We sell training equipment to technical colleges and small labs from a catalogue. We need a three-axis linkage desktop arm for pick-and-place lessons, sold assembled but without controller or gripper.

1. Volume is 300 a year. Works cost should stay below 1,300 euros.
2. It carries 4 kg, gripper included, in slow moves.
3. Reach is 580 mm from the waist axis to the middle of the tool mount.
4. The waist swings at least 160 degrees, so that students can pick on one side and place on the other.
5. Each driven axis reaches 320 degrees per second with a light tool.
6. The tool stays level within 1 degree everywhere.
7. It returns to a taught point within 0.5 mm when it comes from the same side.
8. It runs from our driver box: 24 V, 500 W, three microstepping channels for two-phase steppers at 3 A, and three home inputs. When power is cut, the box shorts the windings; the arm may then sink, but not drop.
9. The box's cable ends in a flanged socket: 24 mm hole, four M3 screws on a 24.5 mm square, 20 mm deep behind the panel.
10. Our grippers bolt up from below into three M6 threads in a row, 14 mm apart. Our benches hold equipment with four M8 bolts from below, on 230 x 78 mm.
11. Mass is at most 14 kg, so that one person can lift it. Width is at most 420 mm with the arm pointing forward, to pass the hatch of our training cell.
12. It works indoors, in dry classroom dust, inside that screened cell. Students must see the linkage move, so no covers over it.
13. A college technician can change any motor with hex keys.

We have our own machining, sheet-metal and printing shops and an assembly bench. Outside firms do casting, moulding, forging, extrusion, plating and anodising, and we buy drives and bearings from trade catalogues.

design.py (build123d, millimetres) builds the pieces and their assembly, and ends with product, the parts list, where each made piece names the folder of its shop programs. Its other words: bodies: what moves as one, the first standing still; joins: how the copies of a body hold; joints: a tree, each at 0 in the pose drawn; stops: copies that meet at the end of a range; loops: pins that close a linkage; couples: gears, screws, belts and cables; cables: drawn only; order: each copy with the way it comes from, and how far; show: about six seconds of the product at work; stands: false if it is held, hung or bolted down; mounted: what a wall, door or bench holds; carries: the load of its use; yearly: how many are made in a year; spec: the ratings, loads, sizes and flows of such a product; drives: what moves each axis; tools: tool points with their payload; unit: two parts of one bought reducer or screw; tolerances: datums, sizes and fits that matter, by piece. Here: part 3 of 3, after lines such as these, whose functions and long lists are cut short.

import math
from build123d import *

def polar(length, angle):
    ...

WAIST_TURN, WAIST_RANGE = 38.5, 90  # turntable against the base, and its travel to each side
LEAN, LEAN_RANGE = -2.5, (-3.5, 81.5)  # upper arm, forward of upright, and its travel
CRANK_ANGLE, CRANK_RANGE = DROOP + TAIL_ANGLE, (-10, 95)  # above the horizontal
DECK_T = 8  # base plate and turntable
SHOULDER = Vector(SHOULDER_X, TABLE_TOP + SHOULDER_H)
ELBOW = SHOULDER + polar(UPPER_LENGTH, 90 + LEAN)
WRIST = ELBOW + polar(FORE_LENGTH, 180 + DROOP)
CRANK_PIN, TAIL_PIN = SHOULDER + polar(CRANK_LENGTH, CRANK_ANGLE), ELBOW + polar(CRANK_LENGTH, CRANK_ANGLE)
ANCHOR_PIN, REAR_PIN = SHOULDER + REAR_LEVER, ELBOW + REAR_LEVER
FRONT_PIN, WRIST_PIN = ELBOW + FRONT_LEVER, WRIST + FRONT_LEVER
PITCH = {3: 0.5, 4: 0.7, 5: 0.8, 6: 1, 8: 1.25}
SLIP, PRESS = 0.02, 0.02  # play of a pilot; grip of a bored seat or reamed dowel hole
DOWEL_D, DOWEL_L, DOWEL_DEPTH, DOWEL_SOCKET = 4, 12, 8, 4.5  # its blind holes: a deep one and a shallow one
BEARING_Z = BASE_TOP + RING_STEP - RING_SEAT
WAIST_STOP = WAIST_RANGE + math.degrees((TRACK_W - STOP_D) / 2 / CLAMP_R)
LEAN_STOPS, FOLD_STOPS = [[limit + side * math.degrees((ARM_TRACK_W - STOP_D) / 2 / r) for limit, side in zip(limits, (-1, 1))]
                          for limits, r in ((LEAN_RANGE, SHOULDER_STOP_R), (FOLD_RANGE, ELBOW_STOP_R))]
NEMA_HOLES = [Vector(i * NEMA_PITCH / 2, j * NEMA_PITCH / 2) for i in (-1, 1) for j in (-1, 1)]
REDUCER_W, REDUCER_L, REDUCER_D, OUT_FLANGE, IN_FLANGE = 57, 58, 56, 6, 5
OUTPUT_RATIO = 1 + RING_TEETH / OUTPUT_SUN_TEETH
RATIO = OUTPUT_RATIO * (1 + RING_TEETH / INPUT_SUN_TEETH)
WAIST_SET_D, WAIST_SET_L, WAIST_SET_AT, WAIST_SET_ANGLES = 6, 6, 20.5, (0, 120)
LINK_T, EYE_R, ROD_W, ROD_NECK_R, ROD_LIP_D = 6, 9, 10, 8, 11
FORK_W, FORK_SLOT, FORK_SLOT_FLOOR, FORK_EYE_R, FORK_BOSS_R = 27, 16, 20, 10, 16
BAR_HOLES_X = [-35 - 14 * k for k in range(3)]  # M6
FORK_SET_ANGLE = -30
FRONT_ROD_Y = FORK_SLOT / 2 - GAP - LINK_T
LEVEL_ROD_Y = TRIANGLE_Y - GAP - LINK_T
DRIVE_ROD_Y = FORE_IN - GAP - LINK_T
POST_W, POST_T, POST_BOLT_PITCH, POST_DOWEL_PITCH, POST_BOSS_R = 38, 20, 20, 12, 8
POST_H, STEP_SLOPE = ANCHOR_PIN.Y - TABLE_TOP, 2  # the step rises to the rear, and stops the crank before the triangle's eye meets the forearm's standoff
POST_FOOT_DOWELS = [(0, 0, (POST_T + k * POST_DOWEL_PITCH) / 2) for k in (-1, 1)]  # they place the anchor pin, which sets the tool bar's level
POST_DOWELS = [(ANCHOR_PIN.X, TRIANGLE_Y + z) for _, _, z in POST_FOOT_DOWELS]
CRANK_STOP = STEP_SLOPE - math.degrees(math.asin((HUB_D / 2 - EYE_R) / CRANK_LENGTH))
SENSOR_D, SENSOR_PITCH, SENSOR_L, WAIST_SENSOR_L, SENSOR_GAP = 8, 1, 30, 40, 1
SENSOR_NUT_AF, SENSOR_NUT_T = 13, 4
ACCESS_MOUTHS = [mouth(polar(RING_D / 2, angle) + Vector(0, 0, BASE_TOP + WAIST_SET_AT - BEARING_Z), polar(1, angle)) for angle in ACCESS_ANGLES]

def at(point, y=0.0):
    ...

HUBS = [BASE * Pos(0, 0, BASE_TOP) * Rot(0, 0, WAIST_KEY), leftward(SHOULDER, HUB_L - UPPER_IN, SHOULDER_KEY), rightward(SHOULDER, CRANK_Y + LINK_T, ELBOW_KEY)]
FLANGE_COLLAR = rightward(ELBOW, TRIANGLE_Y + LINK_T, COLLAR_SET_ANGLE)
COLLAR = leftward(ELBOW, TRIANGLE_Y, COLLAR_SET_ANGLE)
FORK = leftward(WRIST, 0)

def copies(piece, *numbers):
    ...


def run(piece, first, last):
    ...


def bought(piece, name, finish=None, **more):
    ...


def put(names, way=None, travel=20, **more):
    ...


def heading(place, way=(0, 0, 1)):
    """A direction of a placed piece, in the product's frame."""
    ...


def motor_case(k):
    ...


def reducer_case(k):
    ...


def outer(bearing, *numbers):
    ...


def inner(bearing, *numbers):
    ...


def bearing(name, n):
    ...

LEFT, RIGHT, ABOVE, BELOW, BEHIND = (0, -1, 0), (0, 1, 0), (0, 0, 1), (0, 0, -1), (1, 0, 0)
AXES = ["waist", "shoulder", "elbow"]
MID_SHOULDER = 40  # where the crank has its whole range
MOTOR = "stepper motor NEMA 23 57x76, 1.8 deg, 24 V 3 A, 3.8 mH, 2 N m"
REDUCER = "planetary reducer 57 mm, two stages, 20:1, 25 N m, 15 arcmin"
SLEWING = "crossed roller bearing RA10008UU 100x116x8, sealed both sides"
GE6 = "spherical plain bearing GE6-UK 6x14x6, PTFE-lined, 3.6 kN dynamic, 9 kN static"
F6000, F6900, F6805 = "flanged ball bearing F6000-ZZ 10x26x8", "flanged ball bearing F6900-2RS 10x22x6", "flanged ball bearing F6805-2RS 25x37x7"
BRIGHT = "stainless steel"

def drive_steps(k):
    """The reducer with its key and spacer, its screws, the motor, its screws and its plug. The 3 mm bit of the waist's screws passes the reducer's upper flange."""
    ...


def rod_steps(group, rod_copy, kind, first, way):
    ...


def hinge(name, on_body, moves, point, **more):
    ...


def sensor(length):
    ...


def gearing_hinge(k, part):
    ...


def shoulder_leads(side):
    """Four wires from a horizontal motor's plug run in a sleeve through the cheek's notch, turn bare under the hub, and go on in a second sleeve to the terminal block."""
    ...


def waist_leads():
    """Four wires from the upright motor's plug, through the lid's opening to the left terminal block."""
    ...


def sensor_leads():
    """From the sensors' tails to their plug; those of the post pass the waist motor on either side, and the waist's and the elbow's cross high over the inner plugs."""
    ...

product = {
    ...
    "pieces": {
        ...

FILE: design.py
        **bought("Motor bearing", MOTOR, "steel", grams=12), **bought("Motor tie screw", MOTOR, "zinc steel", grams=4), **bought("Motor rotor", MOTOR, "steel", grams=280),
        **bought("Reducer housing", REDUCER, "#26282c paint", grams=480,
                 threads=[{"male": False, "d": 5, "pitch": PITCH[5], "from": [p.X, p.Y, -REDUCER_L], "to": [p.X, p.Y, IN_FLANGE - REDUCER_L]} for p in NEMA_HOLES]),
        **bought("Reducer bearing", REDUCER, "steel", grams=18), **bought("Reducer output", REDUCER, "steel", grams=175),
        **bought("Reducer carrier", REDUCER, "steel", grams=80), **bought("Reducer sun", REDUCER, "steel", grams=28),
        **bought("Key", "parallel key DIN 6885 A 5x5x25", "steel", material="steel C45", grams=5),
        **bought("Waist bearing outer", SLEWING, "steel", grams=90), **bought("Waist bearing inner", SLEWING, "steel", grams=70),
        **bought("Idler bearing outer", F6805, "steel", grams=16), **bought("Idler bearing inner", F6805, "steel", grams=8),
        **bought("Elbow bearing outer", F6000, "steel", grams=16), **bought("Elbow bearing inner", F6000, "steel", grams=5),
        **bought("Forearm bearing outer", F6900, "steel", grams=6), **bought("Forearm bearing seals", F6900, "black plastic", grams=2), **bought("Forearm bearing inner", F6900, "steel", grams=3),
        **bought("Rod bearing outer", "BEARING 686", "#1d4580 paint"), **bought("Rod bearing inner", "BEARING 686"),
        **bought("Drive bearing outer", GE6, "steel", grams=2.5), **bought("Drive bearing inner", GE6, "steel", grams=1.9),
        **bought("Circlip", "circlip DIN 471 6x0.7", "blackened steel", material="spring steel", grams=0.1, flexible=True),
        **bought("Pin shim", "shim washer 6x8x0.5", BRIGHT, material="stainless steel 304", grams=0.1),
        **bought("Pin washer", "nylon washer 6x13x0.5, blue", "#1d4580 plastic", material="PA6", grams=0.06),
        **bought("Dowel", "ISO2338 4x12"), **bought("Ring dowel", "ISO2338 4x20"), **bought("Waist stop pin", "ISO2338 8x35"),
        **bought("Shoulder stop pin", "ISO2338 8x12"), **bought("Elbow stop pin", "ISO2338 8x12"),
        **bought("Access plug", "push-in rubber blanking plug for a 4.5 mm hole", "light grey rubber", material="rubber", grams=0.2),
        **bought("Foot", "rubber foot 20x8, screw-on, with steel washer", "black rubber", material="rubber", grams=3),
        **bought("Foot screw", "ISO4762 M4x10", BRIGHT), **bought("Ring screw", "ISO4762 M4x20", BRIGHT), **bought("Frame screw", "ISO4762 M4x12", BRIGHT),
        **bought("Clamp screw", "ISO10642 M4x30", BRIGHT), **bought("Hub screw", "ISO10642 M4x16", BRIGHT), **bought("Triangle screw", "ISO10642 M3x12", BRIGHT),
        **bought("Cover screw", "ISO4762 M3x10", BRIGHT), **bought("Button screw", "ISO7380 M4x12", BRIGHT), **bought("Waist reducer screw", "ISO7380 M5x12", BRIGHT),
        **bought("Reducer screw", "ISO4762 M5x12", BRIGHT), **bought("Motor screw", "ISO4762 M5x10", "blackened steel"),
        **bought("Waist set screw", "ISO4026 M6x6", "blackened steel"), **bought("Hub set screw", "ISO4026 M5x12", BRIGHT), **bought("Set screw", "ISO4026 M4x4", BRIGHT),
        **bought("Sensor nut", "thin nut ISO 8675 M8x1", "zinc steel", material="steel", grams=3,
                 threads=[{"male": False, "d": SENSOR_D, "pitch": SENSOR_PITCH, "from": [0, 0, 0], "to": [0, 0, SENSOR_NUT_T]}]),
        "Home sensor": sensor(SENSOR_L), "Waist sensor": sensor(WAIST_SENSOR_L),
        **bought("Terminal block", "pluggable feed-through terminal block, 9 poles, 3.81 mm, 8 A", "black plastic", material="PA6", grams=16),
        **bought("Motor terminal block", "pluggable feed-through terminal block, 8 poles, 3.81 mm, 8 A", "black plastic", material="PA6", grams=15),
        **bought("Cable tie", "nylon cable tie 2.5 mm", "black plastic", material="PA6", grams=0.1),
        **bought("Cable clamp", "nylon cable clamp, cord grip for 6.5 mm", "black plastic", material="PA6", grams=1),
        **bought("Lead plug", "keyed plug 4 poles, 3.81 mm, 8 A", "black plastic", material="PA6", grams=3),
        **bought("Sensor plug", "keyed plug 5 poles, 3.81 mm, 8 A", "black plastic", material="PA6", grams=4),
        **bought("Motor plug", "keyed plug JST XH, 3 A", "white plastic", material="PA6", grams=1),
    },
    "bodies": {
        "base": ["Base plate-1"],
        "turntable": ["Turntable-1", "Upper ring-1", "Clamp ring-1", "Waist bearing inner-1", *run("Clamp screw", 1, 6), "Left cheek-1", "Right cheek-1", *run("Dowel", 2, 5), *copies("Dowel", 8, 9),
                      "Waist stop pin-1", *copies("Access plug", 1, 2), "Anchor post-1", *run("Frame screw", 7, 18), "Rear panel-1", "Lid-1", *run("Cover screw", 1, 14), *copies("Cable clamp", 1, 2),
                      *[name for k in (1, 2, 3) for name in reducer_case(k) + motor_case(k)], *run("Waist reducer screw", 1, 4), *run("Reducer screw", 1, 8),
                      *run("Motor screw", 1, 12), *run("Motor plug", 1, 3), "Level pin-1", *inner("Rod", 1), *copies("Circlip", 4, 5),
                      *copies("Home sensor", 1, 2), "Waist sensor-1", *run("Sensor nut", 1, 3), "Terminal block-1", "Motor terminal block-1", *run("Lead plug", 1, 3), "Sensor plug-1", "Cable tie-1"],
        "upper arm": ["Left upper plate-1", "Right upper plate-1", "Shoulder stop pin-1", "Hub-1", "Hub set screw-1", "Reducer output-2", "Key-2", "Shaft spacer-1", *run("Hub screw", 1, 4),
                      *run("Long standoff", 1, 6), *run("Button screw", 1, 12), *outer("Idler", 1), *outer("Elbow", 1, 2)],
        "crank": ["Crank-1", "Crank hub-1", "Elbow stop pin-1", *copies("Dowel", 6, 7), "Hub set screw-2", "Reducer output-3", "Key-3", "Shaft spacer-2", *run("Button screw", 25, 28),
                  *inner("Idler", 1), "Drive pin-1", "Pin washer-1", *inner("Drive", 1), *copies("Circlip", 1, 2)],
        "forearm": ["Left forearm plate-1", "Right forearm plate-1", *run("Short standoff", 1, 6), *run("Button screw", 13, 24), *outer("Forearm", 1, 2, 3, 4),
                    "Tail pin-1", "Pin washer-2", *inner("Drive", 2), "Circlip-3"],
        "triangle": ["Triangle-1", "Elbow shaft-1", "Flange collar-1", "Elbow collar-1", *copies("Elbow spacer", 1, 2), *run("Triangle screw", 1, 3), *copies("Set screw", 1, 2),
                     *inner("Elbow", 1, 2), *inner("Forearm", 1, 2), *copies("Level pin", 2, 3), *inner("Rod", 2, 3), *run("Circlip", 6, 9)],
        "wrist": ["Wrist fork-1", "Wrist shaft-1", "Set screw-3", *copies("Wrist spacer", 1, 2), *inner("Forearm", 3, 4), "Wrist pin-1", "Pin shim-1", "Pin spacer-1",
                  "Pin ring-1", *inner("Rod", 4), *copies("Circlip", 10, 11)],
        "drive rod": ["Drive rod-1", *outer("Drive", 1, 2)],
        "levelling rod": ["Upright rod-1", *outer("Rod", 1, 2)],
        "front rod": ["Front rod-1", *outer("Rod", 3, 4)],
        **{f"{axis} carrier": [f"Reducer carrier-{k}"] for k, axis in enumerate(AXES, 1)},
        **{f"{axis} rotor": [f"Motor rotor-{k}", f"Reducer sun-{k}"] for k, axis in enumerate(AXES, 1)},
    },
    # Screws and set screws go in with medium threadlocker.
    "joins": [
        ["Idler bearing outer-1", "Right upper plate-1", "press"],
        ["Elbow bearing outer-1", "Left upper plate-1", "press"], ["Elbow bearing outer-2", "Right upper plate-1", "press"],
        *[[f"Forearm bearing outer-{k}", "Left forearm plate-1" if k % 2 else "Right forearm plate-1", "press"] for k in (1, 2, 3, 4)],
        # The six bearings of the rods go in with medium retaining compound: a tighter eye would pinch their balls.
        # The drive rod's two also go onto their pins with it, so that they turn on their liners, which run dry.
        *[[name, "Drive rod-1", "press"] for name in outer("Drive", 1, 2)],
        ["Drive bearing inner-1", "Drive pin-1", "glue"], ["Drive bearing inner-2", "Tail pin-1", "glue"],
        *[[f"Rod bearing outer-{k}", name, "press"] for k, name in enumerate(2 * ["Upright rod-1"] + 2 * ["Front rod-1"], 1)],
        *[[f"Dowel-{k}", name, "press"] for k, name in enumerate(["Waist hub-1"] + 4 * ["Turntable-1"] + 2 * ["Crank hub-1"] + 2 * ["Turntable-1"], 1)],
        *[[name, "Lower ring-1", "press"] for name in copies("Ring dowel", 1, 2)],
        ["Waist stop pin-1", "Turntable-1", "press"], ["Shoulder stop pin-1", "Left upper plate-1", "press"], ["Elbow stop pin-1", "Crank hub-1", "press"],
        *[[name, "Upper ring-1", "press"] for name in copies("Access plug", 1, 2)],
        ["Drive pin-1", "Crank-1", "press"], ["Tail pin-1", "Right forearm plate-1", "press"],
        *[[f"Level pin-{k}", name, "press"] for k, name in enumerate(["Anchor post-1"] + 2 * ["Triangle-1"], 1)],
        *[[f"Circlip-{k}", name, "snap"] for k, name in enumerate(2 * ["Drive pin-1"] + ["Tail pin-1"] + copies("Level pin", 1, 1, 2, 2, 3, 3) + 2 * ["Wrist pin-1"], 1)],
        *[[f"Motor plug-{k}", f"Motor stator-{k}", "press"] for k in (1, 2, 3)],
        *[[name, "Motor terminal block-1", "press"] for name in copies("Lead plug", 1, 2)], *[[name, "Terminal block-1", "press"] for name in ("Lead plug-3", "Sensor plug-1")],
        *[[f"Reducer sun-{k}", f"Motor rotor-{k}", "press"] for k in (1, 2, 3)],
    ],
    "joints": [
        {"name": "waist", "type": "hinge", "on": "base", "moves": "turntable", "at": [0, 0, BEARING_Z], "axis": list(ABOVE), "range": [-WAIST_RANGE - WAIST_TURN, WAIST_RANGE - WAIST_TURN]},
        hinge("shoulder", "turntable", "upper arm", SHOULDER, range=[lean - LEAN for lean in LEAN_RANGE], after={"elbow": -30}),
        hinge("elbow", "turntable", "crank", SHOULDER, range=[angle - CRANK_ANGLE for angle in CRANK_RANGE], after={"shoulder": MID_SHOULDER}),
        hinge("forearm pivot", "upper arm", "forearm", ELBOW), hinge("triangle pivot", "upper arm", "triangle", ELBOW), hinge("wrist pivot", "forearm", "wrist", WRIST),
        hinge("crank pin", "crank", "drive rod", CRANK_PIN), hinge("anchor pin", "turntable", "levelling rod", ANCHOR_PIN), hinge("front pin", "triangle", "front rod", FRONT_PIN),
        *[gearing_hinge(k, part) for k in range(3) for part in ("carrier", "rotor")],
    ],

    # The hard stops lie a little beyond the controller's limits. The elbow's pin stops the fold at both ends, whichever drive closes or opens it.
    # It also catches the falling forearm; where the upper arm leans more than 40 degrees, the wrist is on the bench before that.
    "stops": [
        *[{"joint": "waist", "at": side * WAIST_STOP - WAIST_TURN, "between": ["Waist stop pin-1", "Base plate-1"]} for side in (-1, 1)],
        *[{"joint": "shoulder", "at": lean - LEAN, "between": ["Shoulder stop pin-1", "Left cheek-1"]} for lean in LEAN_STOPS],
        {"joint": "elbow", "at": CRANK_STOP - CRANK_ANGLE, "between": ["Crank-1", "Anchor post-1"]},
        {"joint": "elbow", "at": 90 + LEAN + MID_SHOULDER - FOLD_STOPS[0] - CRANK_ANGLE, "between": ["Elbow stop pin-1", "Right upper plate-1"]},
        {"joint": "crank pin", "at": FOLD_STOPS[1] - (90 + LEAN - CRANK_ANGLE), "between": ["Elbow stop pin-1", "Right upper plate-1"]},
    ],
    "loops": [
        {"between": ["drive rod", "forearm"], "at": at(TAIL_PIN, DRIVE_ROD_Y), "axis": list(LEFT)},
        {"between": ["levelling rod", "triangle"], "at": at(REAR_PIN, LEVEL_ROD_Y), "axis": list(LEFT)},
        {"between": ["front rod", "wrist"], "at": at(WRIST_PIN, FRONT_ROD_Y), "axis": list(LEFT)},
    ],
    "couples": [
        *[{"follows": f"{axis} carrier", "drive": axis, "ratio": OUTPUT_RATIO, "between": [f"Reducer carrier-{k}", f"Reducer output-{k}"], "unit": True} for k, axis in enumerate(AXES, 1)],
        *[{"follows": f"{axis} rotor", "drive": f"{axis} carrier", "ratio": RATIO / OUTPUT_RATIO, "between": [f"Reducer sun-{k}", f"Reducer carrier-{k}"], "unit": True} for k, axis in enumerate(AXES, 1)],
    ],
    # 2 N m x 20 x 0.9 at a standstill; the reducer is rated for 25 N m. The speed is that of a light load.
    "drives": [{"joint": axis, "by": [f"Motor stator-{k}", f"Motor rotor-{k}"], "rated": 25, "peak": 36, "speed": 320, "brake": False} for k, axis in enumerate(AXES, 1)],
    "tools": [{"on": "Wrist fork-1", "at": at(WRIST + Vector(BAR_HOLES_X[1], -FORK_BOSS_R)), "payload_kg": 4}],
    # One rail: 24 V, 20 A from the control box, which is sold apart and holds the fuse, the stop button's relay that cuts the drivers, and the motion board.
    # With it come its cable and the flanged socket for the rear port, whose 120 mm tails end in a keyed plug in each terminal block (8 A a pole).
    #   Shoulder motor: step driver 2, 3 A a phase, left block, poles 1-4, left sleeved lead, 4 x 0.33 mm2 (AWG 22)
    #   Waist motor: step driver 1, 3 A a phase, left block, poles 5-8, four wires of 0.33 mm2 (AWG 22) through the lid
    #   Elbow motor: step driver 3, 3 A a phase, right block, poles 1-4, right sleeved lead, 4 x 0.33 mm2 (AWG 22)
    #   Home sensors: 24 V, 0 V and inputs 1 to 3, 15 mA each, right block, poles 5-9, three grey leads
    # There are no brakes, encoders or fans. The stop button ramps the drives down before its relay drops; the relay's break contacts then short
    # each winding, as they do without mains. A shorted motor resists with up to 0.58 N m, 13 N m at the joint against 11 from the rated load,
    "cables": shoulder_leads(-1) + shoulder_leads(1) + waist_leads() + sensor_leads(),
    # The waist is closed from below, with the upper works held upside down by the turntable: each ring, the hub and the base go on in plain view.
    "order": [
        put("Turntable-1"), put("Waist stop pin-1", ABOVE, 40), *drive_steps(1), put(run("Dowel", 2, 5) + copies("Dowel", 8, 9), ABOVE),
        put("Right cheek-1", ABOVE), put(run("Frame screw", 12, 16), BELOW),
        put(copies("Cable clamp", 1, 2), ABOVE), put(copies("Cover screw", 13, 14), ABOVE),
        {"group": "arm", "steps": [
            put("Right upper plate-1"), put(bearing("Idler", 1), RIGHT), put(bearing("Elbow", 2), LEFT),
            put(run("Long standoff", 1, 6), LEFT), put(run("Button screw", 7, 12), RIGHT),
            {"group": "forearm", "steps": [
                put("Right forearm plate-1"), put(bearing("Forearm", 2), LEFT), put(bearing("Forearm", 4), LEFT), put("Tail pin-1", RIGHT),
                put(run("Short standoff", 1, 6), LEFT), put(run("Button screw", 19, 24), RIGHT),
                {"group": "levelling train", "steps": [
                    put("Triangle-1"), put("Level pin-2", LEFT), put("Circlip-6", RIGHT), put("Level pin-3", RIGHT), put("Circlip-8", LEFT),
                    put("Flange collar-1", RIGHT), put(run("Triangle screw", 1, 3), LEFT), put("Elbow shaft-1", LEFT, 80),
                    put("Set screw-1", heading(FLANGE_COLLAR, BEHIND)), put("Elbow collar-1", LEFT, 40), put("Set screw-2", heading(COLLAR, BEHIND)),
                    rod_steps("front rod", "Front rod-1", "Rod", 3, RIGHT), put("@front rod", RIGHT), put("Circlip-9", RIGHT),
                    put("Pin spacer-1", LEFT), put("Wrist fork-1", BELOW, 40), put("Pin shim-1", ABOVE),
                    put("Wrist pin-1", RIGHT, 40), put("Pin ring-1", LEFT), put("Circlip-10", RIGHT), put("Circlip-11", LEFT),
                    put("Wrist shaft-1", LEFT, 60), put("Set screw-3", heading(FORK, polar(1, FORK_SET_ANGLE))), put("Wrist spacer-1", LEFT), put("Wrist spacer-2", RIGHT),
                ]},
                put("@levelling train", LEFT, 70),
                {"group": "left forearm side", "steps": [put("Left forearm plate-1"), put(bearing("Forearm", 1), RIGHT), put(bearing("Forearm", 3), RIGHT)]},
                put("@left forearm side", LEFT), put(run("Button screw", 13, 18), LEFT), put("Elbow spacer-1", LEFT), put("Elbow spacer-2", RIGHT),
                rod_steps("drive rod", "Drive rod-1", "Drive", 1, RIGHT), put("@drive rod", path=[[0, -9, 0], [30, 0, 0]]), put("Pin washer-2", LEFT, 5), put("Circlip-3", LEFT, 5),
                {"group": "crank", "steps": [
                    put("Crank-1"), put("Drive pin-1", RIGHT), put("Circlip-1", LEFT),
                    {"group": "crank hub", "steps": [put("Crank hub-1"), put(copies("Dowel", 6, 7), LEFT), put("Elbow stop pin-1", RIGHT)]},
                    put("@crank hub", RIGHT), put(run("Button screw", 25, 28), LEFT),
                ]},
                put("@crank", LEFT), put("Pin washer-1", RIGHT), put("Circlip-2", RIGHT),
                {"group": "levelling rod", "steps": [
                    *rod_steps("", "Upright rod-1", "Rod", 1, LEFT)["steps"],
                    {"group": "anchor", "steps": [
                        put("Anchor post-1"), put("Level pin-1", LEFT), put("Circlip-4", RIGHT), put(copies("Home sensor", 1, 2), LEFT, 30), put(copies("Sensor nut", 1, 2), LEFT, 30),
                    ]},
                    put("@anchor", RIGHT), put("Circlip-5", LEFT),
                ]},
                put("@levelling rod", path=[[0, -9, 0], [60, 0, 0]]), put("Circlip-7", LEFT, 5),
            ]},
            put("@forearm", LEFT, 90),
            {"group": "left upper side", "steps": [put("Left upper plate-1"), put("Shoulder stop pin-1", LEFT), put(bearing("Elbow", 1), RIGHT), put("Hub-1", RIGHT), put(run("Hub screw", 1, 4), LEFT)]},
            put("@left upper side", LEFT, 30), put(run("Button screw", 1, 6), LEFT),
            # The left cheek goes over the shoulder's stop pin, with its drive, before the arm is lowered.
            {"group": "left cheek", "steps": [put("Left cheek-1"), *drive_steps(2)]},
            put("@left cheek", LEFT, 40), put("Hub set screw-1", heading(HUBS[1], BEHIND)),
        ]},
        put("@arm", ABOVE, 120), put(run("Frame screw", 7, 11), BELOW), *drive_steps(3), put("Hub set screw-2", heading(HUBS[2], BEHIND)),
        put(copies("Frame screw", 17, 18), BELOW),
        put("Upper ring-1", BELOW, 40), put("Cap ring-1", BELOW, 30), put(["Waist bearing outer-1", "Waist bearing inner-1"], BELOW, 30), put("Clamp ring-1", BELOW), put(run("Clamp screw", 1, 6), BELOW, 35),
        {"group": "waist hub", "steps": [
            put("Waist hub-1"), put("Dowel-1", BELOW), *[put(f"Waist set screw-{k}", heading(HUBS[0], polar(1, a))) for k, a in enumerate(WAIST_SET_ANGLES, 1)],
        ]},
        put("@waist hub", BELOW, 40),
        {"group": "lower ring", "steps": [put("Lower ring-1"), put(copies("Ring dowel", 1, 2), ABOVE)]}, put("@lower ring", BELOW, 25),
        put("Base plate-1", BELOW), put(run("Ring screw", 1, 6), BELOW, 25), put(run("Frame screw", 1, 6), BELOW),
        # The hub's set screws were left half a turn loose. A long 3 mm driver now tightens them through the upper ring, whose holes are then plugged.
        *[put(f"Access plug-{k}", heading(place), 10) for k, place in enumerate(ACCESS_MOUTHS, 1)],
        put(run("Foot", 1, 4), BELOW), put(run("Foot screw", 1, 4), BELOW),
        put("Waist sensor-1", ABOVE, WAIST_SENSOR_L), put("Sensor nut-3", ABOVE),
        put(["Terminal block-1", "Motor terminal block-1"], BEHIND, 60), put(run("Cover screw", 9, 12), ABOVE),
        put([*run("Lead plug", 1, 3), "Sensor plug-1"], ABOVE), put("Cable tie-1", in_place="tied"),
        put("Rear panel-1", BEHIND), put(run("Cover screw", 1, 4), BEHIND), put("Lid-1", BEHIND, 70), put(run("Cover screw", 5, 8), ABOVE),
    ],
    "show": [
        {"move": {"waist": 20, "shoulder": 45, "elbow": 10}, "seconds": 1.3},
        {"move": {"shoulder": 12, "elbow": -55}, "seconds": 1},
        {"move": {"waist": -100}, "seconds": 1.2},
        {"move": {"shoulder": 65, "elbow": -12}, "seconds": 1.1},
        {"move": {"waist": 0, "shoulder": 0, "elbow": 0}, "seconds": 1.5},
    ],
    "tolerances": {
        "Anchor post": {"datums": [[0, 0, POST_T / 2], [0, POST_H, LINK_T / 2]],
                        "features": [{"at": [x, DOWEL_DEPTH / 2, z], "d": DOWEL_D + SLIP, "size": "H7", "position": 0.05} for x, _, z in POST_FOOT_DOWELS]},
        "Turntable": {"features": [{"at": [x, y, DECK_T / 2], "d": DOWEL_D - PRESS, "size": "H7", "position": 0.05} for x, y in POST_DOWELS]},
    },
    "stands": False,
    "mounted": ["Base plate-1"],
    "carries": [{"on": ["Wrist fork-1"], "newtons": 40}],
    "spec": {"grams": 11500, "volts": 24, "watts": 500},
}
